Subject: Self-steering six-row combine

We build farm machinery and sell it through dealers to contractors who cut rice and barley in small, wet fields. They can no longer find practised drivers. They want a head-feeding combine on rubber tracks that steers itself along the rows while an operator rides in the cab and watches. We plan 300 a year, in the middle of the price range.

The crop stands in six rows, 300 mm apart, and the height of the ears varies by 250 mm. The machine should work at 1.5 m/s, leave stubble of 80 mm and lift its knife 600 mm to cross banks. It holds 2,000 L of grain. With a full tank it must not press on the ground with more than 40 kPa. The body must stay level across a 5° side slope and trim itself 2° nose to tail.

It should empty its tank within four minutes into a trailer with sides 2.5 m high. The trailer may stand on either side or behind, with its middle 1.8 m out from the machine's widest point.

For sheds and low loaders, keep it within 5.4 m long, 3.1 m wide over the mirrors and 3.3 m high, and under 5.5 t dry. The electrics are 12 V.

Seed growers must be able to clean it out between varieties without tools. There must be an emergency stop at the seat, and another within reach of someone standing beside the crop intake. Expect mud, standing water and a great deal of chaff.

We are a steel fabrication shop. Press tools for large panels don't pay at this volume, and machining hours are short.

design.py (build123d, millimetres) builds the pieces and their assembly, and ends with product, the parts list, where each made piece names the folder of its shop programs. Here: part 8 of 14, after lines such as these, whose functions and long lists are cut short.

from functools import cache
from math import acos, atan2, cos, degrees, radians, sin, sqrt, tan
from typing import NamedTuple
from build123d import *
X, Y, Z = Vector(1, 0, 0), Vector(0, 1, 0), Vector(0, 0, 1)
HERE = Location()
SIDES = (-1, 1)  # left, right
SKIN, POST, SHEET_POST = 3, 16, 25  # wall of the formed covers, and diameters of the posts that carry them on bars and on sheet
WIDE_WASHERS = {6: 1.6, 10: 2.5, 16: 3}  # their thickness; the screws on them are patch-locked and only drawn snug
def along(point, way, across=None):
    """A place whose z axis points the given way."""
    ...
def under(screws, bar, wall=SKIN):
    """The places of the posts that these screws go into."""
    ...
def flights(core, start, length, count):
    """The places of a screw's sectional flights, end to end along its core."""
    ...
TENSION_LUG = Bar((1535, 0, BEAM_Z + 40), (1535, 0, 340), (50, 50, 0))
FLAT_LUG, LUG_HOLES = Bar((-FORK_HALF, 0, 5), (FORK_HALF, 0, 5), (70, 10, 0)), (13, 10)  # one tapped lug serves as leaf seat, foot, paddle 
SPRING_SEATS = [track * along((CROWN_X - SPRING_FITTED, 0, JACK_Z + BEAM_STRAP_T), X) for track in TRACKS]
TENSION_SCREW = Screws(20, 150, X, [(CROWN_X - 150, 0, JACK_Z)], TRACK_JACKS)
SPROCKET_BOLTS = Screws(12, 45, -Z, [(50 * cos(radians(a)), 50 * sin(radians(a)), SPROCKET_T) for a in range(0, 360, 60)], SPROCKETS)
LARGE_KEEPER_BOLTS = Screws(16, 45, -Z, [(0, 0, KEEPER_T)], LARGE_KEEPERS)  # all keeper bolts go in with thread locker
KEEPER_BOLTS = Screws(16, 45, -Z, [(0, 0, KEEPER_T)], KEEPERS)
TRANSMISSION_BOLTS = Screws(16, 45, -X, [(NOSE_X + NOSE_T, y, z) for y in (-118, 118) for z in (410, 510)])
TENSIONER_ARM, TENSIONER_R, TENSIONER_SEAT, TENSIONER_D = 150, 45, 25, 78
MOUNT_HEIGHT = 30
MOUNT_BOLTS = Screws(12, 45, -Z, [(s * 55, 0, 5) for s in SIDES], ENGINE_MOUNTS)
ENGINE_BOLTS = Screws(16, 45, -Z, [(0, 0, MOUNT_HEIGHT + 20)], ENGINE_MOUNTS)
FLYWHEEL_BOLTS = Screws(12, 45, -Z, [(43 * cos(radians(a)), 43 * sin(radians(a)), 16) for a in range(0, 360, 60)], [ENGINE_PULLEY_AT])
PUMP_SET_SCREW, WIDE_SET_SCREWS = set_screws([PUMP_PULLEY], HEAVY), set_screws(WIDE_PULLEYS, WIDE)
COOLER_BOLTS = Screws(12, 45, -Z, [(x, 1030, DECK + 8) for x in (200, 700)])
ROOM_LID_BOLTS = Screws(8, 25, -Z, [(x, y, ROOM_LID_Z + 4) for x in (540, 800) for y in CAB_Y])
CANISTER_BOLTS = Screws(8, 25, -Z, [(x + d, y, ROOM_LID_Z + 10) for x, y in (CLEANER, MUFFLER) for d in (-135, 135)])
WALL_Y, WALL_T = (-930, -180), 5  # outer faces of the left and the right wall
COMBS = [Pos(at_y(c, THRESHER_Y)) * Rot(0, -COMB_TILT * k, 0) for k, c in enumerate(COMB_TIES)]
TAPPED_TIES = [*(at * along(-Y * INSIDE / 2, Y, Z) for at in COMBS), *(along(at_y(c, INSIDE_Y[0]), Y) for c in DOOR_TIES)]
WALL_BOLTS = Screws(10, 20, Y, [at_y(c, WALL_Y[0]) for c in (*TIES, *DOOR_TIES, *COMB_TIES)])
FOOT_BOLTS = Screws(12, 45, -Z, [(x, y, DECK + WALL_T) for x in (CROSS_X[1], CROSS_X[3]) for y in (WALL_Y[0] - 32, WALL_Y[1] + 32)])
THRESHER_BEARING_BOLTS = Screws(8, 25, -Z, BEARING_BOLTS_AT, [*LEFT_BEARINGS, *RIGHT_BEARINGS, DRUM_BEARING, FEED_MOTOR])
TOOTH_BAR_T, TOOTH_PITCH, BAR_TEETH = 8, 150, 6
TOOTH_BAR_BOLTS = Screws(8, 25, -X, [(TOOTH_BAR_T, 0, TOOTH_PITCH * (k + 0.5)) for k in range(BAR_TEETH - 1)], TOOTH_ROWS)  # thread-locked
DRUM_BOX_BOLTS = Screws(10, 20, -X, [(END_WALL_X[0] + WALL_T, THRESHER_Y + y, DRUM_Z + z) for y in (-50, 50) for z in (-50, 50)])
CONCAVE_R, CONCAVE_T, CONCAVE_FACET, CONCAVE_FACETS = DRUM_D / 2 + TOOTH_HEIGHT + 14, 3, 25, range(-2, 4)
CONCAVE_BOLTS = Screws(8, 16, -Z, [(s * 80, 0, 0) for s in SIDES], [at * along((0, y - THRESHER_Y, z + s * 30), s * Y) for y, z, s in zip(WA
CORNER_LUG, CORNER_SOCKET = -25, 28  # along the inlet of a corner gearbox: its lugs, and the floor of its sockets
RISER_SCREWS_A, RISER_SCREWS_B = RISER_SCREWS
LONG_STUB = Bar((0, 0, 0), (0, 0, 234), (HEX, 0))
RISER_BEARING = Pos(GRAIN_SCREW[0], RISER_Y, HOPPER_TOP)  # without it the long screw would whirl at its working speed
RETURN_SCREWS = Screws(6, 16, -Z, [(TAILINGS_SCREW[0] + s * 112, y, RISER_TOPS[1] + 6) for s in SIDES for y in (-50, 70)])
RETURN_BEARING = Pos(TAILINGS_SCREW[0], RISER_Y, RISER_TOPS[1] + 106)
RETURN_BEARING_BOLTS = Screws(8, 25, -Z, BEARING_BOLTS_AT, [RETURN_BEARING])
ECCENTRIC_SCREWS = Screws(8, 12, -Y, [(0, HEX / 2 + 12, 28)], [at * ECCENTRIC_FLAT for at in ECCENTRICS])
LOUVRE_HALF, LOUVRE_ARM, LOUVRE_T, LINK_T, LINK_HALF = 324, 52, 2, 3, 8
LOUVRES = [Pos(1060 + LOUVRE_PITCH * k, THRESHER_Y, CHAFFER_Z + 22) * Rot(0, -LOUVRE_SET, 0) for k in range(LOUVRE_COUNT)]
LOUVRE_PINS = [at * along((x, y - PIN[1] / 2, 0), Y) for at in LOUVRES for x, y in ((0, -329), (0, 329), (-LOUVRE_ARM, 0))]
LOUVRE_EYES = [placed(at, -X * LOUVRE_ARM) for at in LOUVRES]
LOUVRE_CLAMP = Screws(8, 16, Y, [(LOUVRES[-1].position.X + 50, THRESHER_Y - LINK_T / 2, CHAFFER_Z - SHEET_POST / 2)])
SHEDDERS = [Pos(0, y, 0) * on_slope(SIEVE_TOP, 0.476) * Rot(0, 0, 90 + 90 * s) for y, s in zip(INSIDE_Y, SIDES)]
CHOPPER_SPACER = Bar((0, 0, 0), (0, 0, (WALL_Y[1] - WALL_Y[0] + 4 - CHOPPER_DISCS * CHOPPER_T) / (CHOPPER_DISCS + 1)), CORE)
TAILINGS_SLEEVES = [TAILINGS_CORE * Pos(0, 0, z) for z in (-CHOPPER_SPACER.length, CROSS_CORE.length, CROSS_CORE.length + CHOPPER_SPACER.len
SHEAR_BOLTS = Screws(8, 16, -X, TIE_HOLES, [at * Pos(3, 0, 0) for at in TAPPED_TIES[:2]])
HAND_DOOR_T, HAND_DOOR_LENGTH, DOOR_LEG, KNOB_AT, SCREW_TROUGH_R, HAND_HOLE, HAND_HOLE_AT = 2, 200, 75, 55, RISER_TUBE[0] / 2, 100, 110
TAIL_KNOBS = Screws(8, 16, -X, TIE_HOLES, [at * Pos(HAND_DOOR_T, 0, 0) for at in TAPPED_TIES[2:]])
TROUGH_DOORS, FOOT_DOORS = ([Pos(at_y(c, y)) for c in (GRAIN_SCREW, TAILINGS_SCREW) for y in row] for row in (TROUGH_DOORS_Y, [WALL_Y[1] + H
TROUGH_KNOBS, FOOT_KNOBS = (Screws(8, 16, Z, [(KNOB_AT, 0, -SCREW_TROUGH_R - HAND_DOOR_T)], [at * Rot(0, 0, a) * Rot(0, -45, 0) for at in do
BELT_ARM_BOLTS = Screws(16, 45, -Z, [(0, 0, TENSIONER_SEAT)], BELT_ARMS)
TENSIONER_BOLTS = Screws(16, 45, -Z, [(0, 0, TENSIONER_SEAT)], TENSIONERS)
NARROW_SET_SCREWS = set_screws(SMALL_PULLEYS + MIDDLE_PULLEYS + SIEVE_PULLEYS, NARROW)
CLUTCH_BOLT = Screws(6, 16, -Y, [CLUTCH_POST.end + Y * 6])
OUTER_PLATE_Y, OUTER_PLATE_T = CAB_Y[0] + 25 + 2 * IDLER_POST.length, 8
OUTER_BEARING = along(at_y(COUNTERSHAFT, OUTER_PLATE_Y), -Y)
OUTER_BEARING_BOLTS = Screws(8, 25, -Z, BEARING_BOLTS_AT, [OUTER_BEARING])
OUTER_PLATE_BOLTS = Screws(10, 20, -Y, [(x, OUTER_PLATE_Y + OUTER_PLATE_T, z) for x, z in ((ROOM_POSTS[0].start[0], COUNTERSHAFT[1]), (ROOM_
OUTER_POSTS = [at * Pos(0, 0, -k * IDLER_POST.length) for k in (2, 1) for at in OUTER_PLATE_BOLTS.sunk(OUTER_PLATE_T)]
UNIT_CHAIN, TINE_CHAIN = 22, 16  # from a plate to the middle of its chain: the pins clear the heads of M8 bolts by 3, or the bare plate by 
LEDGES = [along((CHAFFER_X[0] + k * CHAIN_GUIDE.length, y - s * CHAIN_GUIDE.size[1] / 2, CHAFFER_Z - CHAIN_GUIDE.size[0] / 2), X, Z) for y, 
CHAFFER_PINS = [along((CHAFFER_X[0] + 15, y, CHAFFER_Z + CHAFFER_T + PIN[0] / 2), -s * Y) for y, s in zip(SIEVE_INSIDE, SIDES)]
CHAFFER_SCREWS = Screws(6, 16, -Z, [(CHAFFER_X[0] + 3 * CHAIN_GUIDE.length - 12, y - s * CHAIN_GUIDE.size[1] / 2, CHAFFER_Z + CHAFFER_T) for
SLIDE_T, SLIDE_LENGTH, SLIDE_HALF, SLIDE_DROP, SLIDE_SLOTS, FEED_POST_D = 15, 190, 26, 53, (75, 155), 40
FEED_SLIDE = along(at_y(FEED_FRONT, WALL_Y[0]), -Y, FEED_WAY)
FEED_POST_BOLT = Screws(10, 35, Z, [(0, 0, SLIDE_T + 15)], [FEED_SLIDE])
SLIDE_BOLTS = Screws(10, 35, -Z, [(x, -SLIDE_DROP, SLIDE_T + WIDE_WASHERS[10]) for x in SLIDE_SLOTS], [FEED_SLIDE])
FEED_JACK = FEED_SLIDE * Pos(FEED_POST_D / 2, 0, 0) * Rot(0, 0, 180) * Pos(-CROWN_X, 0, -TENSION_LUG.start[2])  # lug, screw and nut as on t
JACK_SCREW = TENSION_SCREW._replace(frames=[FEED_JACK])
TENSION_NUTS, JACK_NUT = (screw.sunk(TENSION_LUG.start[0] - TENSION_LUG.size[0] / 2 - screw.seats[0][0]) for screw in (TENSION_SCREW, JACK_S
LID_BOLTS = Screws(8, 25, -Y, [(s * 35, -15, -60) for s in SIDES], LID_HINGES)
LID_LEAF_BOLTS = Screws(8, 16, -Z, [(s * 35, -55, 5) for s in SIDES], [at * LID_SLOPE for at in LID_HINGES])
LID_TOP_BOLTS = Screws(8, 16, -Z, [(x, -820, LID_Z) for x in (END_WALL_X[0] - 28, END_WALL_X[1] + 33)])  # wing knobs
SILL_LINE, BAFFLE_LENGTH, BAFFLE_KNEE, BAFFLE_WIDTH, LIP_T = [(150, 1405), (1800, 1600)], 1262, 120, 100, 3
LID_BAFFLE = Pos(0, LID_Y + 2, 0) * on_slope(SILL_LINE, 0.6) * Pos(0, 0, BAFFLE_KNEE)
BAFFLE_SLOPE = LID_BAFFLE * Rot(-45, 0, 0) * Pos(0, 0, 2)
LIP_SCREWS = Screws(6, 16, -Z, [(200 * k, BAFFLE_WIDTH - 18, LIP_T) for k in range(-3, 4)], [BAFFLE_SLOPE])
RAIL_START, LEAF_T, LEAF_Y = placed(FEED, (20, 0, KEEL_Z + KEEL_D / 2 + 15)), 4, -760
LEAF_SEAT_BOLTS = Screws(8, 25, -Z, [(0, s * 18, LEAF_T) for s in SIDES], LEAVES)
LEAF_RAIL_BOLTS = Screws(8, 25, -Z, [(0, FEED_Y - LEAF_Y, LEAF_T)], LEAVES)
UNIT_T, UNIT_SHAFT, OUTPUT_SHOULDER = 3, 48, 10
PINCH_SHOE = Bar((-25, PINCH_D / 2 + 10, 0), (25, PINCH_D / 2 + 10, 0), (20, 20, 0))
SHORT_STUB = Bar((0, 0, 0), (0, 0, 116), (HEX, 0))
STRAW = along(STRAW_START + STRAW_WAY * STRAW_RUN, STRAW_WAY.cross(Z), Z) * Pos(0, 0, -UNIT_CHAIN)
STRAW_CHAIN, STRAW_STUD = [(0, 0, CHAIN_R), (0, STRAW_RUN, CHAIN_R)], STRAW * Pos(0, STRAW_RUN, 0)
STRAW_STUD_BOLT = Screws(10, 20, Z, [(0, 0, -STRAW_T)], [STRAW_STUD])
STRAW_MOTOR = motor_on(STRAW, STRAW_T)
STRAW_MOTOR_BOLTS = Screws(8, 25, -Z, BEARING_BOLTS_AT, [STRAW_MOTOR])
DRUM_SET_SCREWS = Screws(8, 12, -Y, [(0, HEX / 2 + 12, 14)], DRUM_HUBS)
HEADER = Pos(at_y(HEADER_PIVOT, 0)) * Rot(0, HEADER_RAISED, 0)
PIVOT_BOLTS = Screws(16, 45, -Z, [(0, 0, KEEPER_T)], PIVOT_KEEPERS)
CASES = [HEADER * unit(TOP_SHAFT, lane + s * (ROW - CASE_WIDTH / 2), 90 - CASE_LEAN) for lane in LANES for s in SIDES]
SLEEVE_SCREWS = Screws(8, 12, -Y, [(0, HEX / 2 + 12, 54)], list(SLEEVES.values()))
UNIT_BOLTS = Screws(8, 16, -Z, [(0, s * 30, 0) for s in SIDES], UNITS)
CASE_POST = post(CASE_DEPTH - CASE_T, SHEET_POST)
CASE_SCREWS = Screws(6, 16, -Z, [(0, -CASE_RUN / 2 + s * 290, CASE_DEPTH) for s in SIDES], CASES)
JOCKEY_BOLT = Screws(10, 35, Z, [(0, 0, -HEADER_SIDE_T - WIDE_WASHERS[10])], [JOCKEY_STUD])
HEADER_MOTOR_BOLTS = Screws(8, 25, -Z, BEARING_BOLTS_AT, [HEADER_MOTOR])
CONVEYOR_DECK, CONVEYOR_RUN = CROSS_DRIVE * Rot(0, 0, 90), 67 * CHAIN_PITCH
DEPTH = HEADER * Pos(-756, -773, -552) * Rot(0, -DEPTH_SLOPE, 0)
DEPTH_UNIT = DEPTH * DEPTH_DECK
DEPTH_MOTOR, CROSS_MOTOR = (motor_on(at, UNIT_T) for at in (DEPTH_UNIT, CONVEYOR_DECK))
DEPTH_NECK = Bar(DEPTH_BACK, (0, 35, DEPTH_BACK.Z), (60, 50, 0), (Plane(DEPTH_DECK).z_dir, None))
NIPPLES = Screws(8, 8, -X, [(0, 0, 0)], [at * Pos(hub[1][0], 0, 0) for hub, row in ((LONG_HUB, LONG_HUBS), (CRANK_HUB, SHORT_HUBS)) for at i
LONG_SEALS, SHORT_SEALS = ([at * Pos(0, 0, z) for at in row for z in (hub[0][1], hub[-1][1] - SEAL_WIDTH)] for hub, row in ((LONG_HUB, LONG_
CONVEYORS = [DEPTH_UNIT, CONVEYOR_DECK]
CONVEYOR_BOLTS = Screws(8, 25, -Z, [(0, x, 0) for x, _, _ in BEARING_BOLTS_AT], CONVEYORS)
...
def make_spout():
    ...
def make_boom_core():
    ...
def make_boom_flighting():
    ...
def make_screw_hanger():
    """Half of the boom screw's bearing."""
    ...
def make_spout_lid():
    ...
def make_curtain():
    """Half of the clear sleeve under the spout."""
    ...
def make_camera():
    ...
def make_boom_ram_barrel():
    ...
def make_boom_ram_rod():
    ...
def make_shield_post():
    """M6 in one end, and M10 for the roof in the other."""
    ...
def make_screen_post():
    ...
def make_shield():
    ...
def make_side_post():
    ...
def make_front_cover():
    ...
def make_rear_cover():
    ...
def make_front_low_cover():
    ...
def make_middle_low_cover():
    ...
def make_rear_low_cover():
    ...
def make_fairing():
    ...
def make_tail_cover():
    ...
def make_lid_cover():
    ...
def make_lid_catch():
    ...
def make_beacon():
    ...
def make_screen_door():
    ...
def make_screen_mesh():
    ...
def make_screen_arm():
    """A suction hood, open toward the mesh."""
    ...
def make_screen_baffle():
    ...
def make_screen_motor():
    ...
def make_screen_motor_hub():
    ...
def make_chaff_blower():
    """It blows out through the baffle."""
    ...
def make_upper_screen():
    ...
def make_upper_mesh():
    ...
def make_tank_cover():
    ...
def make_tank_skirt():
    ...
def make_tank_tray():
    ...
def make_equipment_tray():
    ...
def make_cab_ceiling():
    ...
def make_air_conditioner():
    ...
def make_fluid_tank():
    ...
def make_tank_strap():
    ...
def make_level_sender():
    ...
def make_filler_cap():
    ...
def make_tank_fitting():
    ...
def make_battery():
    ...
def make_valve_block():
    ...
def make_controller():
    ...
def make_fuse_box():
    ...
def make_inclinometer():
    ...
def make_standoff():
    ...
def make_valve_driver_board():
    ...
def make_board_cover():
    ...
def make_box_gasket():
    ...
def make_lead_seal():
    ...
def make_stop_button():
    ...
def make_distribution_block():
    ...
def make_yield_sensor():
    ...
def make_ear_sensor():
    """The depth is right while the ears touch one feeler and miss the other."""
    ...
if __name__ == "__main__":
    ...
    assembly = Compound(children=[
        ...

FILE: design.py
        *[at * make_display() for at in DISPLAY.places],  # Display
        Location(WINDSCREEN) * make_windscreen(),  # Windscreen-1
        HERE * make_left_pane(),  # Left pane-1
        HERE * make_back_pane(),  # Back pane-1
        HERE * make_quarter_pane(),  # Quarter pane-1
        HERE * make_door_frame(),  # Door frame-1
        HERE * make_lower_door_pane(),  # Lower door pane-1
        HERE * make_upper_door_pane(),  # Upper door pane-1
        *[at * make_button_screw(6, 16) for at in PANE_SCREWS.places],  # Screw M6x16
        HERE * make_door_handle(),  # Door handle-1
        HERE * make_door_latch(),  # Door latch-1
        *[at * make_door_hinge() for at in DOOR_HINGES],  # Door hinge
        *[at * make_door_hinge_leaf() for at in DOOR_HINGES],  # Door hinge leaf
        HERE * make_cab_nose(),  # Cab nose-1
        *[at * make_indicator() for at in INDICATOR.places],  # Indicator
        *[at * make_indicator() for at in LEFT_INDICATOR.places],  # Indicator
        HERE * make_roof(),  # Roof-1
        *[at * make_antenna() for at in ANTENNAS.places],  # Antenna
        HERE * make_visor(),  # Visor-1
        *[at * make_work_lamp() for at in VISOR_LAMPS.places],  # Work lamp
        along(RIGHT_MIRROR_ARM[-1], -Z) * make_mirror(),  # Mirror
        HERE * make_cab_skirt(),  # Cab skirt-1
        CAB_STEP * make_cab_step(),  # Cab step
        TAIL_MEMBER.place * make_tail_member(),  # Tail member-1
        HERE * make_tank_front(),  # Tank front-1
        HERE * make_tank_back(),  # Tank back-1
        HERE * make_tank_trough(),  # Tank trough-1
        HERE * make_tank_left(),  # Tank left-1
        HERE * make_front_hopper(),  # Front hopper-1
        *[Pos(x, 0, 0) * make_front_hopper_end() for x in (HOPPERS[0][0] - TANK_T, HOPPERS[0][1])],  # Front hopper end
        HERE * make_rear_hopper(),  # Rear hopper-1
        *[Pos(x, 0, 0) * make_rear_hopper_end() for x in (HOPPERS[1][0] - TANK_T, HOPPERS[1][1])],  # Rear hopper end
        TANK_CORE.place * make_tank_core(),  # Tank core
        TANK_CORE.place * Pos(0, 0, 10) * make_tank_flighting(),  # Tank flighting-1
        *[at * make_long_stub() for at in [TANK_MOTOR * Pos(0, 0, 48 - LONG_STUB.length), ELBOWS[0] * along((0, 0, -CORNER_SOCKET), -Z, Y)]],  # Long stub
        TANK_MOTOR * make_work_motor(),  # Work motor
        TANK_MOTOR * make_work_motor_shaft(),  # Work motor shaft
        STRAW_MOTOR * make_work_motor(),  # Work motor
        STRAW_MOTOR * make_work_motor_shaft(),  # Work motor shaft
        *[at * make_bolt(8, 25) for at in STRAW_MOTOR_BOLTS.places],  # Bolt M8x25
        STRAW_MOTOR * Pos(0, 0, 48 - SHORT_STUB.length) * make_short_stub(),  # Short stub
        STRAW * Pos(0, 0, UNIT_CHAIN - 4) * Rot(0, 0, 90) * make_chain_sprocket(),  # Chain sprocket
        STRAW_STUD * make_roller_stud(),  # Roller stud
        *[at * make_bolt(10, 20) for at in STRAW_STUD_BOLT.places],  # Bolt M10x20
        STRAW_STUD * Pos(0, 0, UNIT_CHAIN) * make_chain_roller(),  # Chain roller
        STRAW * make_straw_chain(),  # Straw chain-1
        *[at * make_work_motor() for at in (DEPTH_MOTOR, CROSS_MOTOR)],  # Work motor
        *[at * make_work_motor_shaft() for at in (DEPTH_MOTOR, CROSS_MOTOR)],  # Work motor shaft
        *[at * make_bolt(8, 25) for at in CONVEYOR_BOLTS.places],  # Bolt M8x25
        *[at * make_lock_nut(8) for at in CONVEYOR_BOLTS.nuts(UNIT_T + 12)],  # Lock nut M8
        *[at * Pos(0, 0, 48 - SHORT_STUB.length) * make_short_stub() for at in (DEPTH_MOTOR, CROSS_MOTOR)],  # Short stub
        *[at * Pos(0, 0, UNIT_CHAIN - 4) * Rot(0, 0, 90) * make_chain_sprocket() for at in CONVEYORS],  # Chain sprocket
        *[at * make_tube_flange() for at in [OUTLET_FLANGE, LIFT_RING * Pos(0, 0, 2 * RING_HALF)]],  # Tube flange
        OUTLET.place * make_outlet(),  # Outlet-1
        COLUMN.place * make_column(),  # Column-1
        HERE * make_column_stay(),  # Column stay-1
        COLUMN_HEAD * make_column_head(),  # Column head-1
        *[at * make_elbow_gearbox() for at in ELBOW_CASES],  # Elbow gearbox
        *[at * along((0, 0, 0), -Z, across) * make_riser_gearbox_socket() for at, across in zip(ELBOWS, (Y, Y, X))],  # Riser gearbox socket
        *[at * along((0, 0, 0), X, Y) * make_riser_gearbox_socket() for at in ELBOWS],  # Riser gearbox socket
        COLUMN_CORE.place * Pos(0, 0, (COLUMN_CORE.length - TANK_CORE.length) / 2) * make_tank_core(),  # Tank core
        *[at * make_boom_flighting() for at in flights(COLUMN_CORE.place, -1.5, SCREW_PITCH, 11)],  # Boom flighting
        *[at * make_long_stub() for at in [ELBOWS[0] * along((CORNER_SOCKET, 0, 0), X, Y), ELBOWS[1] * along((0, 0, -CORNER_SOCKET), -Z, Y)]],  # Long stub
        *[at * make_slewing_ring() for at in RINGS],  # Slewing ring
        *[at * make_slewing_ring_top() for at in RINGS],  # Slewing ring top
        SLEW_RING * Pos(0, 0, 2 * RING_HALF) * make_ring_gear(),  # Ring gear-1
        TURRET * NECK.place * make_neck(),  # Neck-1
        TURRET * NECK_ARM.place * make_boom_arm(),  # Boom arm
        LIFT_RING * Pos(0, 0, -LIFT_FLANGE_T) * make_lift_flange(),  # Lift flange-1
        *[at * make_ram_stud() for at in RAM_STUDS],  # Ram stud
        SLEW_MOTOR * make_slew_motor(),  # Slew motor-1
        SLEW_MOTOR * make_slew_motor_shaft(),  # Slew motor shaft-1
        SLEW_MOTOR * Pos(0, 0, FLANGE_T + 2 * RING_HALF) * make_slew_pinion(),  # Slew pinion-1
        SLEW_MOTOR * Pos(0, 0, FLANGE_T) * make_pinion_guard(),  # Pinion guard-1
        TURRET * along(Y * CORNER_SOCKET, Y, X) * make_long_stub(),  # Long stub
        *[LINK_SCREW * Pos(0, 0, z) * make_chopper_spacer() for z in (-CHOPPER_SPACER.length, 0)],  # Chopper spacer
        LINK_SCREW * Pos(0, 0, -SCREW_PITCH / 2) * make_boom_flighting(),  # Boom flighting
        TURRET * BOOM.place * make_boom(),  # Boom-1
        TURRET * BOOM_ARM.place * make_boom_arm(),  # Boom arm
        TURRET * along((BOOM_RAM_EYE[0] - 12.5, BOOM_OFFSET, 0), X) * make_boom_collar(),  # Boom collar-1
        SPOUT * make_spout_back(),  # Spout back-1
        SPOUT * make_spout(),  # Spout-1
        TURRET * BOOM_CORE.place * make_boom_core(),  # Boom core-1
        *[at * make_boom_flighting() for at in BOOM_FLIGHTS],  # Boom flighting
        *[at * make_screw_hanger() for at in HANGERS],  # Screw hanger
        *[at * make_bolt(8, 25) for at in HANGER_SCREWS.places],  # Bolt M8x25
        *[at * make_long_stub() for at in [ELBOWS[2] * along((CORNER_SOCKET, 0, 0), X, Y), SPOUT_BEARING * Pos(0, 0, 2)]],  # Long stub
        SPOUT * make_spout_lid(),  # Spout lid-1
        SPOUT_BEARING * make_flange_bearing(),  # Flange bearing
        SPOUT_BEARING * make_flange_bearing_ring(),  # Flange bearing ring
        RISER_BEARING * make_flange_bearing(),  # Flange bearing
        RISER_BEARING * make_flange_bearing_ring(),  # Flange bearing ring
        RETURN_BEARING * make_flange_bearing(),  # Flange bearing
        RETURN_BEARING * make_flange_bearing_ring(),  # Flange bearing ring
        *[at * make_curtain() for at in CURTAINS],  # Curtain
        *[at * make_camera() for at in SPOUT_CAMERA.places],  # Camera
        BOOM_RAM * make_boom_ram_barrel(),  # Boom ram barrel-1
        BOOM_RAM * make_boom_ram_rod(),  # Boom ram rod-1
        *[at * Pos(0, 0, 38) * make_wide_washer(16) for at in RAM_STUDS],  # Wide washer M16
        *[at * Pos(0, 0, 41) * make_thin_nut() for at in RAM_STUDS],  # Thin nut M16
        *[at * make_shield_post() for at in under(SHIELD_SCREWS, SHIELD_POST, SHIELD_T)],  # Shield post
        *[at * make_case_post() for at in LID_COVER_SCREWS.nuts(SKIN)],  # Case post
        *[at * make_side_post() for at in under(SCREEN_SCREWS, SIDE_POST)],  # Side post
        *[at * make_case_post() for at in under(UPPER_SCREWS, CASE_POST, SKIN + 2)],  # Case post
        *[at * make_shield_post() for at in under(TANK_COVER_SCREWS, SHIELD_POST)],  # Shield post
        HERE * make_shield(),  # Shield-1
        *[at * make_side_post() for at in under(SIDE_SCREWS, SIDE_POST)],  # Side post
        *[at * make_case_post() for at in under(LOW_SCREWS, CASE_POST)],  # Case post
        HERE * make_front_cover(),  # Front cover-1
        HERE * make_rear_cover(),  # Rear cover-1
        HERE * make_front_low_cover(),  # Front low cover-1
        HERE * make_middle_low_cover(),  # Middle low cover-1
        HERE * make_rear_low_cover(),  # Rear low cover-1
        HERE * make_fairing(),  # Fairing-1
        HERE * make_tail_cover(),  # Tail cover-1
        HERE * make_lid_cover(),  # Lid cover-1
        *[at * make_lid_catch() for at in LID_COVER_SCREWS.places],  # Lid catch
        *[at * make_beacon() for at in BEACONS.places],  # Beacon
        HERE * make_screen_door(),  # Screen door-1
        HERE * make_screen_baffle(),  # Screen baffle-1

        SCREEN_HUB * make_screen_motor(),  # Screen motor-1
        SCREEN_HUB * make_screen_motor_hub(),  # Screen motor hub-1
        *[at * make_button_screw(6, 16) for at in SCREEN_MOTOR_BOLTS.places],  # Screw M6x16
        HERE * make_chaff_blower(),  # Chaff blower-1
        *[at * make_button_screw(6, 16) for at in BLOWER_SCREWS.places],  # Screw M6x16
        *[at * make_button_screw(6, 16) for at in MESH_SCREWS.places],  # Screw M6x16
        *[at * make_weld_nut(6) for at in SCREEN_MOTOR_BOLTS.nuts(5 + PANEL_T)],  # Weld nut M6
        HERE * make_screen_mesh(),  # Screen mesh-1
        HERE * make_screen_arm(),  # Screen arm-1
        HERE * make_upper_screen(),  # Upper screen-1
        HERE * make_upper_mesh(),  # Upper mesh-1
        HERE * make_tank_cover(),  # Tank cover-1
        HERE * make_tank_skirt(),  # Tank skirt-1
        HERE * make_tank_tray(),  # Tank tray-1
        *[at * Pos(s * (FLUID_LENGTH / 2 + 12.7), 400, TRAY_Z) * make_screen_post() for at in FLUID_TANKS for s in SIDES],  # Screen post
        *[at * make_thin_nut() for at in CAB_STOP.nuts(3) + FEED_STOP.nuts(2)],  # Thin nut M16
        HERE * make_equipment_tray(),  # Equipment tray-1
        *[at * make_side_post() for at in under(BOX_SCREWS, SIDE_POST)],  # Side post
        HERE * make_cab_ceiling(),  # Cab ceiling-1
        *[Pos(*p, CEILING_Z + PANEL_T) * make_lead_seal() for p in CEILING_GROMMETS],  # Lead seal
        Pos(*BOX_AT, TRAY_Z) * make_lead_seal(),  # Lead seal
        HERE * make_air_conditioner(),  # Air conditioner-1
        *[at * make_fluid_tank() for at in FLUID_TANKS],  # Fluid tank
        *[at * make_tank_strap() for at in FLUID_TANKS],  # Tank strap
        *[at * along(SENDER, X) * make_level_sender() for at in FLUID_TANKS],  # Level sender
        FILLER_BRACKET * make_cab_step(),  # Cab step
        *[Pos(p) * make_filler_cap() for p in FILLERS],  # Filler cap
        *[at * along(port, -Y) * make_tank_fitting() for at in FLUID_TANKS for port in TANK_PORTS],  # Tank fitting
        Pos(*BATTERY, TRAY_Z) * make_battery(),  # Battery-1
        Pos(*VALVES, TRAY_Z) * make_valve_block(),  # Valve block-1
        *[at * make_controller() for at in CONTROLLERS],  # Controller
        Pos(*FUSES, TRAY_Z) * make_fuse_box(),  # Fuse box-1
        *[at * make_inclinometer() for at in LEVEL_BOLTS.frames],  # Inclinometer
        *[at * make_inclinometer() for at in HEADER_TILT.frames],  # Inclinometer
        *[at * make_standoff() for at in STANDOFFS.places],  # Standoff
        *[at * make_valve_driver_board() for at in BOARDS],  # Valve driver board
        HERE * make_board_cover(),  # Board cover-1
        HERE * make_box_gasket(),  # Box gasket-1
        *[at * make_lead_seal() for at in LEAD_SEALS],  # Lead seal
        *[at * make_stop_button() for at in CAB_STOP.places + FEED_STOP.places],  # Stop button
        *[at * make_distribution_block() for at in CAB_BUS.places + ROOF_BUS.places],  # Distribution block
        *[at * make_yield_sensor() for at in YIELD_STUD.places],  # Yield sensor
        *[at * make_ear_sensor() for at in EAR_STUD.places],  # Ear sensor
        *[at * make_lock_nut(12) for at in EAR_STUD.nuts(2)],  # Lock nut M12
        *[at * make_bolt(20, 150) for at in TENSION_SCREW.places],  # Bolt M20x150
        *[at * make_bolt(12, 45) for at in SPROCKET_BOLTS.places],  # Bolt M12x45
        *[at * make_bolt(16, 45) for at in LARGE_KEEPER_BOLTS.places],  # Bolt M16x45
        *[at * make_bolt(16, 45) for at in KEEPER_BOLTS.places],  # Bolt M16x45
        *[at * make_bolt(16, 45) for at in TRANSMISSION_BOLTS.places],  # Bolt M16x45
        *[at * make_rivet_nut(12) for at in MOUNT_BOLTS.sunk(5)],  # Rivet nut M12
        *[at * make_bolt(12, 45) for at in MOUNT_BOLTS.places],  # Bolt M12x45
        *[at * make_bolt(16, 45) for at in ENGINE_BOLTS.places],  # Bolt M16x45
        *[at * make_bolt(12, 45) for at in FLYWHEEL_BOLTS.places],  # Bolt M12x45
        *[at * make_bolt(16, 45) for at in BELT_ARM_BOLTS.places],  # Bolt M16x45
        *[at * make_set_screw(8, 12) for at in PUMP_SET_SCREW.places + WIDE_SET_SCREWS.places],  # Set screw M8x12
        *[at * make_rivet_nut(12) for at in COOLER_BOLTS.sunk(8)],  # Rivet nut M12
        *[at * make_bolt(12, 45) for at in COOLER_BOLTS.places],  # Bolt M12x45
        *[at * make_rivet_nut(8) for at in ROOM_LID_BOLTS.sunk(4)],  # Rivet nut M8
        *[at * make_bolt(8, 25) for at in ROOM_LID_BOLTS.places],  # Bolt M8x25
        *[at * make_rivet_nut(8) for at in CANISTER_BOLTS.sunk(6)],  # Rivet nut M8
        *[at * make_bolt(8, 25) for at in CANISTER_BOLTS.places],  # Bolt M8x25
        *[at * make_bolt(10, 20) for at in WALL_BOLTS.places],  # Bolt M10x20
        *[at * make_rivet_nut(12) for at in FOOT_BOLTS.sunk(WALL_T)],  # Rivet nut M12
        *[at * make_bolt(12, 45) for at in FOOT_BOLTS.places],  # Bolt M12x45
        *[at * make_weld_nut(8) for at in THRESHER_BEARING_BOLTS.nuts(12 + WALL_T)],  # Weld nut M8
        *[at * make_bolt(8, 25) for at in THRESHER_BEARING_BOLTS.places],  # Bolt M8x25
        *[at * make_bolt(10, 20) for at in DRUM_BOX_BOLTS.places],  # Bolt M10x20
        *[at * make_bolt(8, 16) for at in RISER_SCREWS_A.places],  # Bolt M8x16
        *[at * make_bolt(8, 16) for at in RISER_SCREWS_B.places],  # Bolt M8x16
        *[at * make_weld_nut(6) for at in RETURN_SCREWS.nuts(6)],  # Weld nut M6
        *[at * make_button_screw(6, 16) for at in RETURN_SCREWS.places],  # Screw M6x16
        *[at * make_set_screw(8, 12) for at in ECCENTRIC_SCREWS.places],  # Set screw M8x12
        *[at * make_set_screw(8, 12) for at in NARROW_SET_SCREWS.places],  # Set screw M8x12
        *[at * make_set_screw(8, 12) for at in SLEEVE_SCREWS.places],  # Set screw M8x12
        *[at * make_button_screw(6, 16) for at in CLUTCH_BOLT.places],  # Screw M6x16
        *[at * make_weld_nut(8) for at in LID_TOP_BOLTS.nuts(2 + WALL_T)],  # Weld nut M8
        *[at * make_lid_catch() for at in LID_TOP_BOLTS.places],  # Lid catch
        *[at * make_weld_nut(8) for at in LID_BOLTS.nuts(5 + WALL_T)],  # Weld nut M8
        *[at * make_bolt(8, 25) for at in LID_BOLTS.places],  # Bolt M8x25
        *[at * make_weld_nut(8) for at in LID_LEAF_BOLTS.nuts(5 + 2)],  # Weld nut M8
        *[at * make_bolt(8, 16) for at in LID_LEAF_BOLTS.places],  # Bolt M8x16
        *[at * make_bolt(8, 25) for at in LEAF_SEAT_BOLTS.places],  # Bolt M8x25
        *[at * make_rivet_nut(8) for at in LEAF_RAIL_BOLTS.sunk(LEAF_T)],  # Rivet nut M8
        *[at * make_bolt(8, 25) for at in LEAF_RAIL_BOLTS.places],  # Bolt M8x25
        *[at * make_set_screw(8, 12) for at in DRUM_SET_SCREWS.places],  # Set screw M8x12
        *[at * make_rivet_nut(8) for at in TOOTH_BAR_BOLTS.sunk(TOOTH_BAR_T)],  # Rivet nut M8
        *[at * make_bolt(8, 25) for at in TOOTH_BAR_BOLTS.places],  # Bolt M8x25
        *[at * make_bolt(16, 45) for at in PIVOT_BOLTS.places],  # Bolt M16x45
        *[at * make_bolt(8, 16) for at in UNIT_BOLTS.places],  # Bolt M8x16
        *[at * make_button_screw(6, 16) for at in CASE_SCREWS.places],  # Screw M6x16
        *[at * make_bolt(8, 25) for at in HEADER_MOTOR_BOLTS.places],  # Bolt M8x25
        *[at * make_bolt(10, 20) for at in STUD_BOLTS.places],  # Bolt M10x20
        *[at * make_bolt(8, 25) for at in KNIFE_BOLTS.places],  # Bolt M8x25
        *[at * make_lock_nut(8) for at in KNIFE_BOLTS.nuts(8 + LEDGER_T)],  # Lock nut M8
        *[at * make_bolt(8, 25) for at in YOKE_BOLTS.places],  # Bolt M8x25
        *[at * make_lock_nut(8) for at in YOKE_BOLTS.nuts(KNIFE_T + YOKE_T)],  # Lock nut M8
        *[at * make_set_screw(8, 12) for at in KNIFE_CRANK_SCREW.places],  # Set screw M8x12
        *[at * make_rivet_nut(8) for at in DIVIDER_BOLTS.sunk(LEDGER_T)],  # Rivet nut M8
        *[at * make_bolt(8, 25) for at in DIVIDER_BOLTS.places],  # Bolt M8x25
        *[at * make_button_screw(6, 16) for at in LEFT_CHEEK_SCREWS.sunk(-WIDE_WASHERS[6])],  # Screw M6x16
        *[at * make_wide_washer(6) for at in LEFT_CHEEK_SCREWS.places],  # Wide washer M6
        *[at * make_button_screw(6, 16) for at in RIGHT_CHEEK_SCREWS.sunk(-WIDE_WASHERS[6])],  # Screw M6x16
        *[at * make_wide_washer(6) for at in RIGHT_CHEEK_SCREWS.places],  # Wide washer M6
        *[at * make_button_screw(6, 16) for at in HOOD_SCREWS.sunk(-WIDE_WASHERS[6])],  # Screw M6x16
        *[at * make_wide_washer(6) for at in HOOD_SCREWS.places],  # Wide washer M6
        *[at * make_rivet_nut(12) for at in CAB_BOLTS.sunk(50 + MOUNT_HEIGHT)],  # Rivet nut M12
        *[at * make_bolt(12, 110) for at in CAB_BOLTS.places],  # Bolt M12x110
        *[at * make_rivet_nut(8) for at in HINGE_BOLTS.sunk(6)],  # Rivet nut M8
        *[at * make_bolt(8, 25) for at in HINGE_BOLTS.places],  # Bolt M8x25
        *[at * make_bolt(8, 25) for at in LEAF_BOLTS.places],  # Bolt M8x25
        *[at * make_button_screw(6, 16) for at in LATCH_BOLTS.places],  # Screw M6x16
        *[at * make_button_screw(6, 16) for at in NOSE_SCREWS.sunk(-WIDE_WASHERS[6])],  # Screw M6x16
        *[at * make_wide_washer(6) for at in NOSE_SCREWS.places],  # Wide washer M6
        *[at * make_bolt(10, 20) for at in ROOF_SCREWS.sunk(-WIDE_WASHERS[10])],  # Bolt M10x20
        *[at * make_wide_washer(10) for at in ROOF_SCREWS.places],  # Wide washer M10
        *[at * make_bolt(10, 20) for at in SEAT_BOLTS.places],  # Bolt M10x20
        *[at * make_lock_nut(12) for at in CONTROLS.nuts(PANEL_T)],  # Lock nut M12
        *[at * make_lock_nut(12) for at in DISPLAY.nuts(PANEL_T)],  # Lock nut M12
        *[at * make_rivet_nut(8) for at in SKIRT_BOLTS.sunk(PANEL_T)],  # Rivet nut M8
        *[at * make_bolt(8, 25) for at in SKIRT_BOLTS.places],  # Bolt M8x25
        *[at * make_rivet_nut(12) for at in TANK_FRONT_BOLTS.sunk(TANK_END_T)],  # Rivet nut M12
        *[at * make_bolt(12, 45) for at in TANK_FRONT_BOLTS.places],  # Bolt M12x45
        *[at * make_rivet_nut(12) for at in TANK_BACK_BOLTS.sunk(TANK_END_T + TANK_SHIM)],  # Rivet nut M12
        *[at * make_bolt(12, 45) for at in TANK_BACK_BOLTS.places],  # Bolt M12x45
        *[at * make_weld_nut(8) for at in TANK_MOTOR_BOLTS.nuts(12 + TANK_END_T)],  # Weld nut M8
        *[at * make_bolt(8, 25) for at in TANK_MOTOR_BOLTS.places],  # Bolt M8x25
        *[at * make_weld_nut(8) for at in RISER_BEARING_BOLTS.nuts(12 + TANK_T)],  # Weld nut M8
        *[at * make_bolt(8, 25) for at in RISER_BEARING_BOLTS.places],  # Bolt M8x25
        *[at * make_weld_nut(8) for at in RETURN_BEARING_BOLTS.nuts(14)],  # Weld nut M8
        *[at * make_bolt(8, 25) for at in RETURN_BEARING_BOLTS.places],  # Bolt M8x25
        *[at * make_weld_nut(10) for at in OUTLET_BOLTS.nuts(FLANGE_T + TANK_END_T)],  # Weld nut M10
        *[at * make_bolt(10, 35) for at in OUTLET_BOLTS.places],  # Bolt M10x35
        *[at * make_weld_nut(10) for at in STAY_BOLTS.nuts(STAY_T + TANK_END_T)],  # Weld nut M10
        *[at * make_bolt(10, 35) for at in STAY_BOLTS.places],  # Bolt M10x35
        *[at * make_bolt(10, 20) for at in RING_FOOT_BOLTS.places],  # Bolt M10x20
        *[at * make_bolt(10, 35) for at in LIFT_BOLTS.places],  # Bolt M10x35
        *[at * make_bolt(10, 35) for at in GEAR_BOLTS.places],  # Bolt M10x35
        *[at * make_bolt(10, 20) for at in BOOM_BOLTS.places],  # Bolt M10x20
        *[at * make_bolt(8, 16) for at in ELBOW_SCREWS_A.places],  # Bolt M8x16
        *[at * make_bolt(8, 16) for at in ELBOW_SCREWS_B.places],  # Bolt M8x16
        *[at * make_weld_nut(8) for at in SPOUT_BOLTS.nuts(12 + SPOUT_T)],  # Weld nut M8
        *[at * make_bolt(8, 25) for at in SPOUT_BOLTS.places],  # Bolt M8x25
        *[at * make_weld_nut(6) for at in LID_SCREWS_A.nuts(2 * SPOUT_T)],  # Weld nut M6
        *[at * make_button_screw(6, 16) for at in LID_SCREWS_A.places],  # Screw M6x16
        *[at * make_weld_nut(6) for at in LID_SCREWS_B.nuts(2 * SPOUT_T)],  # Weld nut M6
        *[at * make_button_screw(6, 16) for at in LID_SCREWS_B.places],  # Screw M6x16
        *[at * make_weld_nut(6) for at in CURTAIN_SCREWS.nuts(SPOUT_T + 1.5)],  # Weld nut M6
        *[at * make_button_screw(6, 16) for at in CURTAIN_SCREWS.sunk(-WIDE_WASHERS[6])],  # Screw M6x16
        *[at * make_wide_washer(6) for at in CURTAIN_SCREWS.places],  # Wide washer M6
        *[at * make_weld_nut(8) for at in SPOUT_CAMERA.nuts(SPOUT_T)],  # Weld nut M8
        *[at * make_bolt(8, 25) for at in SLEW_MOTOR_BOLTS.places],  # Bolt M8x25
        *[at * make_bolt(10, 20) for at in PINION_BOLT.sunk(-WIDE_WASHERS[10])],  # Bolt M10x20
        *[at * make_wide_washer(10) for at in PINION_BOLT.places],  # Wide washer M10
        *[at * make_bolt(8, 16) for at in GUARD_BOLTS.places],  # Bolt M8x16
        *[at * make_button_screw(6, 16) for at in SHIELD_SCREWS.places],  # Screw M6x16
        *[at * make_button_screw(6, 16) for at in SIDE_SCREWS.sunk(-WIDE_WASHERS[6])],  # Screw M6x16
        *[at * make_wide_washer(6) for at in SIDE_SCREWS.places],  # Wide washer M6
        *[at * make_button_screw(6, 16) for at in LOW_SCREWS.sunk(-WIDE_WASHERS[6])],  # Screw M6x16
        *[at * make_wide_washer(6) for at in LOW_SCREWS.places],  # Wide washer M6
        *[at * make_weld_nut(8) for at in BEACONS.nuts(2)],  # Weld nut M8
        *[at * make_button_screw(6, 16) for at in SCREEN_SCREWS.sunk(-WIDE_WASHERS[6])],  # Screw M6x16
        *[at * make_wide_washer(6) for at in SCREEN_SCREWS.places],  # Wide washer M6
        *[at * make_button_screw(6, 16) for at in UPPER_SCREWS.places],  # Screw M6x16
        *[at * make_button_screw(6, 16) for at in TANK_COVER_SCREWS.sunk(-WIDE_WASHERS[6])],  # Screw M6x16
        *[at * make_wide_washer(6) for at in TANK_COVER_SCREWS.places],  # Wide washer M6
        *[at * make_rivet_nut(8) for at in TANK_SKIRT_BOLTS.sunk(2)],  # Rivet nut M8
        *[at * make_bolt(8, 25) for at in TANK_SKIRT_BOLTS.places],  # Bolt M8x25
        *[at * make_weld_nut(8) for at in STRAP_BOLTS.nuts(2 + TRAY_T)],  # Weld nut M8
        *[at * make_bolt(8, 16) for at in STRAP_BOLTS.places],  # Bolt M8x16
        *[at * make_weld_nut(8) for at in BATTERY_BOLTS.nuts(8 + TRAY_T)],  # Weld nut M8
        *[at * make_bolt(8, 25) for at in BATTERY_BOLTS.places],  # Bolt M8x25
        *[at * make_weld_nut(10) for at in VALVE_BOLTS.nuts(10 + TRAY_T)],  # Weld nut M10
        *[at * make_bolt(10, 35) for at in VALVE_BOLTS.places],  # Bolt M10x35
        *[at * make_weld_nut(6) for at in CONTROLLER_BOLTS.nuts(5 + TRAY_T)],  # Weld nut M6
        *[at * make_button_screw(6, 16) for at in CONTROLLER_BOLTS.places],  # Screw M6x16
        *[at * make_weld_nut(6) for at in FUSE_BOLTS.nuts(5 + TRAY_T)],  # Weld nut M6
        *[at * make_button_screw(6, 16) for at in FUSE_BOLTS.places],  # Screw M6x16
        *[at * make_weld_nut(6) for at in LEVEL_BOLTS.nuts(5 + TRAY_T)],  # Weld nut M6
        *[at * make_button_screw(6, 16) for at in LEVEL_BOLTS.places + HEADER_TILT.places],  # Screw M6x16
        *[at * make_button_screw(4, 8) for at in BOARD_SCREWS.places],  # Screw M4x8
        *[at * make_button_screw(6, 16) for at in BOX_SCREWS.sunk(-WIDE_WASHERS[6])],  # Screw M6x16
        *[at * make_wide_washer(6) for at in BOX_SCREWS.places],  # Wide washer M6
        *[at * make_weld_nut(10) for at in CAB_BUS.nuts(PANEL_T)],  # Weld nut M10
        *[at * make_weld_nut(10) for at in ROOF_BUS.nuts(PANEL_T)],  # Weld nut M10
        *[at * make_lock_nut(12) for at in YIELD_STUD.nuts(TANK_T)],  # Lock nut M12
        *[at * make_weld_nut(6) for at in COOLER_UNIT_BOLTS.nuts(6 + PANEL_T)],  # Weld nut M6
        *[at * make_button_screw(6, 16) for at in COOLER_UNIT_BOLTS.places],  # Screw M6x16
        *[at * make_weld_nut(8) for at in HATCH_KNOBS.nuts(TANK_T + TANK_END_T)],  # Weld nut M8
        HATCH_LID * along((0, 0, 0), X, Y) * make_hatch_plate(),  # Hatch plate
        *[at * make_lid_catch() for at in HATCH_KNOBS.places],  # Lid catch
        FEED_SLIDE * make_feed_slide(),  # Feed slide-1
        FEED_JACK * TENSION_LUG.place * make_tension_lug(),  # Tension lug
        *[at * make_bolt(10, 35) for at in SLIDE_BOLTS.places],  # Bolt M10x35
        *[at * make_wide_washer(10) for at in SLIDE_BOLTS.sunk(WIDE_WASHERS[10])],  # Wide washer M10
        *[at * make_weld_nut(10) for at in SLIDE_BOLTS.nuts(WIDE_WASHERS[10] + SLIDE_T + WALL_T)],  # Weld nut M10
        *[at * make_flange_nut() for at in JACK_NUT],  # Flange nut M20
        *[at * make_bolt(10, 35) for at in JOCKEY_BOLT.places],  # Bolt M10x35
        *[at * make_wide_washer(10) for at in JOCKEY_BOLT.sunk(WIDE_WASHERS[10])],  # Wide washer M10
        *[at * make_cross_rod() for at in PINCH_POSTS],  # Cross rod
        *[at * make_stripper() for at in PINCH_POSTS],  # Stripper
        CONVEYOR_DECK * make_corner_rod(),  # Corner rod-1
        CONVEYOR_DECK * WIRE_SOCKET.place * make_wire_socket(),  # Wire socket-1
        *[at * make_set_screw(8, 12) for at in CORNER_SCREWS.places],  # Set screw M8x12
        DEPTH_UNIT * make_depth_rod(),  # Depth rod-1
        STRAW * make_straw_rod(),  # Straw rod-1
        *[at * PINCH_SHOE.place * make_pinch_shoe() for at in PINCH_LEAVES],  # Pinch shoe
        *[at * PINCH_TAB * FLAT_LUG.place * make_flat_lug() for at in DEPTH_LEAVES],  # Flat lug
        *[at * make_button_screw(6, 16) for at in PINCH_SCREWS.places],  # Screw M6x16
        DEPTH * DEPTH_NECK.place * make_depth_neck(),  # Depth neck-1
        HEADER * make_butt_guide(),  # Butt guide-1
        CROSS_EAR * make_cross_ear_plate(),  # Cross ear plate-1
        *[at * make_tine_guide() for at in LONG_GUIDES],  # Tine guide
        *[at * make_fork_shank() for at in EAR_POSTS],  # Fork shank
        *[at * make_work_motor() for at in EAR_MOTORS],  # Work motor
        *[at * make_work_motor_shaft() for at in EAR_MOTORS],  # Work motor shaft
        *[at * Pos(0, 0, 48 - SHORT_STUB.length) * make_short_stub() for at in EAR_MOTORS],  # Short stub
        *[at * make_bolt(8, 25) for at in EAR_MOTOR_BOLTS.places],  # Bolt M8x25
        CROSS_EAR * Pos(0, 0, TINE_CHAIN - 4) * Rot(0, 0, 90) * make_chain_sprocket(),  # Chain sprocket
        CROSS_EAR * make_cross_ear_chain(),  # Cross ear chain-1
        *[at * make_tie_bar() for at in TAPPED_TIES],  # Tie bar
        *[at * Rot(0, 0, 180 * k) * make_chopper_comb() for k, at in enumerate(COMBS)],  # Chopper comb
        *[at * make_bolt(8, 16) for at in SHEAR_BOLTS.places],  # Bolt M8x16
        EAR_CHUTE * make_hatch_plate(),  # Hatch plate

        *[at * make_lid_catch() for at in TAIL_KNOBS.places],  # Lid catch
        *[at * make_trough_door() for at in TROUGH_DOORS],  # Trough door
        *[at * make_weld_nut(8) for at in TROUGH_KNOBS.nuts(HAND_DOOR_T + 3)],  # Weld nut M8
        *[at * make_lid_catch() for at in TROUGH_KNOBS.places],  # Lid catch
        *[at * make_trough_door() for at in FOOT_DOORS],  # Trough door
        *[at * make_door_lug() for at in FOOT_KNOBS.frames],  # Door lug
        *[at * make_lid_catch() for at in FOOT_KNOBS.places],  # Lid catch
        SIEVE_RIBS[-1] * make_tine_guide(),  # Tine guide
        *[at * make_tine_guide() for at in SIEVE_RIBS[:-1]],  # Tine guide
        *[at * make_chain_guide() for at in LEDGES],  # Chain guide
        *[at * make_pin() for at in CHAFFER_PINS],  # Pin
        *[at * make_shedder() for at in SHEDDERS],  # Shedder
        LID_BAFFLE * make_lid_baffle(),  # Lid baffle-1
        BAFFLE_SLOPE * make_rubber_lip(),  # Rubber lip-1
        *[at * make_weld_nut(6) for at in LIP_SCREWS.nuts(LIP_T + 2)],  # Weld nut M6
        *[at * make_wide_washer(6) for at in LIP_SCREWS.places],  # Wide washer M6
        *[at * make_button_screw(6, 16) for at in LIP_SCREWS.sunk(-WIDE_WASHERS[6])],  # Screw M6x16
        *[at * make_dust_seal(90) for at in LONG_SEALS],  # Dust seal 90
        *[at * make_dust_seal(50) for at in SHORT_SEALS],  # Dust seal 50
        *[at * make_grease_nipple() for at in NIPPLES.places],  # Grease nipple
        *[at * FLAT_LUG.place * make_flat_lug() for at in TANK_FEET],  # Flat lug
        *[at * make_wide_washer(16) for at in TANK_BACK_BOLTS.nuts(TANK_END_T)],  # Wide washer M16
        HERE * make_stack_stay(),  # Stack stay-1
        *[at * make_weld_nut(8) for at in STACK_BOLTS.nuts(STACK_STAY_T + TANK_END_T)],  # Weld nut M8
        *[at * make_bolt(8, 25) for at in STACK_BOLTS.places],  # Bolt M8x25
        DOOR_STILE.place * make_door_stile(),  # Door stile
        DOOR_RAIL * make_door_stile(),  # Door stile
        FRONT_STILE * make_door_stile(),  # Door stile
        HERE * make_lower_door_hoop(),  # Lower door hoop-1
        *[at * make_rivet_nut(8) for at in LEAF_BOLTS.sunk(6)],  # Rivet nut M8
        *[at * make_flat_lug() for at in SKIRT_LUGS],  # Flat lug
        SKIRT_POSTS[0] * make_side_post(),  # Side post
        SKIRT_POSTS[1] * make_shield_post(),  # Shield post
        *[at * make_button_screw(6, 16) for at in SKIRT_SCREWS.places],  # Screw M6x16
        *[at * make_tube_plug() for at in HOPPER_PLUGS],  # Tube plug
        HERE * make_lid_handle(),  # Lid handle
        *[at * make_work_lamp() for at in SPOUT_LAMP.places],  # Work lamp
        *[at * make_weld_nut(10) for at in SPOUT_LAMP.nuts(SPOUT_T)],  # Weld nut M10
        *[at * make_ram_gusset() for at in ROOF_GUSSETS],  # Ram gusset
        *[at * make_button_screw(6, 16) for at in CHAFFER_SCREWS.places],  # Screw M6x16
        *[at * make_bolt(16, 45) for at in TENSIONER_BOLTS.places],  # Bolt M16x45
        *[at * make_thin_nut() for at in TENSIONER_BOLTS.nuts(TENSIONER_SEAT + WALL_T)],  # Thin nut M16
        *[at * make_bolt(10, 35) for at in FEED_POST_BOLT.places],  # Bolt M10x35
        *[at * make_bolt(20, 150) for at in JACK_SCREW.places],  # Bolt M20x150
        *[at * make_chopper_spacer() for at in TAILINGS_SLEEVES],  # Chopper spacer
        *[at * make_bolt(10, 35) for at in EAR_ROLLER_BOLTS.places],  # Bolt M10x35
        *[at * make_mirrored_pickup_cover() for at in CASES[1::2]],  # Mirrored pickup cover
        *[at * make_lock_nut(8) for at in LEFT_INDICATOR.nuts(SKIN) + INDICATOR.nuts(SKIN)],  # Lock nut M8
        *[at * FLAT_LUG.place * make_flat_lug() for at in FEELER_LUGS],  # Flat lug
        *[at * make_ground_feeler() for at in FEELERS],  # Ground feeler
        *[at * make_button_screw(6, 16) for at in FEELER_SCREWS.places],  # Screw M6x16
        *[at * make_rivet_nut(8) for at in LEDGER_BOLTS.sunk(LEDGER_T)],  # Rivet nut M8
        *[at * make_bolt(8, 25) for at in LEDGER_BOLTS.places],  # Bolt M8x25
        NOSE_BEAM * make_cab_beam(),  # Cab beam
        HAND_LOOP * make_lid_handle(),  # Lid handle
        *[at * make_lamp_rail() for at in HINGE_PLATES],  # Lamp rail
        *[at * make_door_hinge() for at in SCREEN_HINGES],  # Door hinge
        *[at * make_door_hinge_leaf() for at in SCREEN_HINGES],  # Door hinge leaf
        *[at * make_weld_nut(8) for at in SCREEN_HINGE_BOLTS.nuts(6 + LAMP_RAIL_T)],  # Weld nut M8
        *[at * make_bolt(8, 16) for at in SCREEN_HINGE_BOLTS.places],  # Bolt M8x16
        *[at * make_case_post() for at in SCREEN_KNOB.nuts(PANEL_T)],  # Case post
        *[at * make_lid_catch() for at in SCREEN_KNOB.places],  # Lid catch
        *[at * make_weld_nut(8) for at in CONCAVE_BOLTS.nuts(WALL_T + CONCAVE_T)],  # Weld nut M8
        *[at * make_bolt(8, 16) for at in CONCAVE_BOLTS.places],  # Bolt M8x16
        HERE * make_fan_scroll(),  # Fan scroll-1
        *[at * make_louvre() for at in LOUVRES],  # Louvre
        *[at * make_pin() for at in LOUVRE_PINS],  # Pin
        Pos(LOUVRE_EYES[0]) * make_louvre_link(),  # Louvre link-1
        *[at * make_case_post() for at in LOUVRE_CLAMP.nuts(LINK_T)],  # Case post
        *[at * make_bolt(8, 16) for at in LOUVRE_CLAMP.places],  # Bolt M8x16
        HERE * make_bearing_plate(),  # Bearing plate-1
        *[at * make_idler_post() for at in OUTER_POSTS],  # Idler post
        OUTER_BEARING * make_flange_bearing(),  # Flange bearing
        OUTER_BEARING * make_flange_bearing_ring(),  # Flange bearing ring
        *[at * make_weld_nut(8) for at in OUTER_BEARING_BOLTS.nuts(12 + OUTER_PLATE_T)],  # Weld nut M8
        *[at * make_bolt(8, 25) for at in OUTER_BEARING_BOLTS.places],  # Bolt M8x25
        *[at * make_bolt(10, 20) for at in OUTER_PLATE_BOLTS.places],  # Bolt M10x20
        *[at * make_spring_guide() for at in SPRING_SEATS],  # Spring guide
        *[at * make_idler_spring() for at in SPRING_SEATS],  # Idler spring
        CAB_RAIL_PACK * make_flat_lug(),  # Flat lug
    ])

    product = {
        "name": "Autonomous six-row head-feeding combine",
        "yearly": 300,
        "pieces": {
            "Main rail": {"folder": "main_rail", "material": "structural steel S355", "finish": "#34383b paint"},
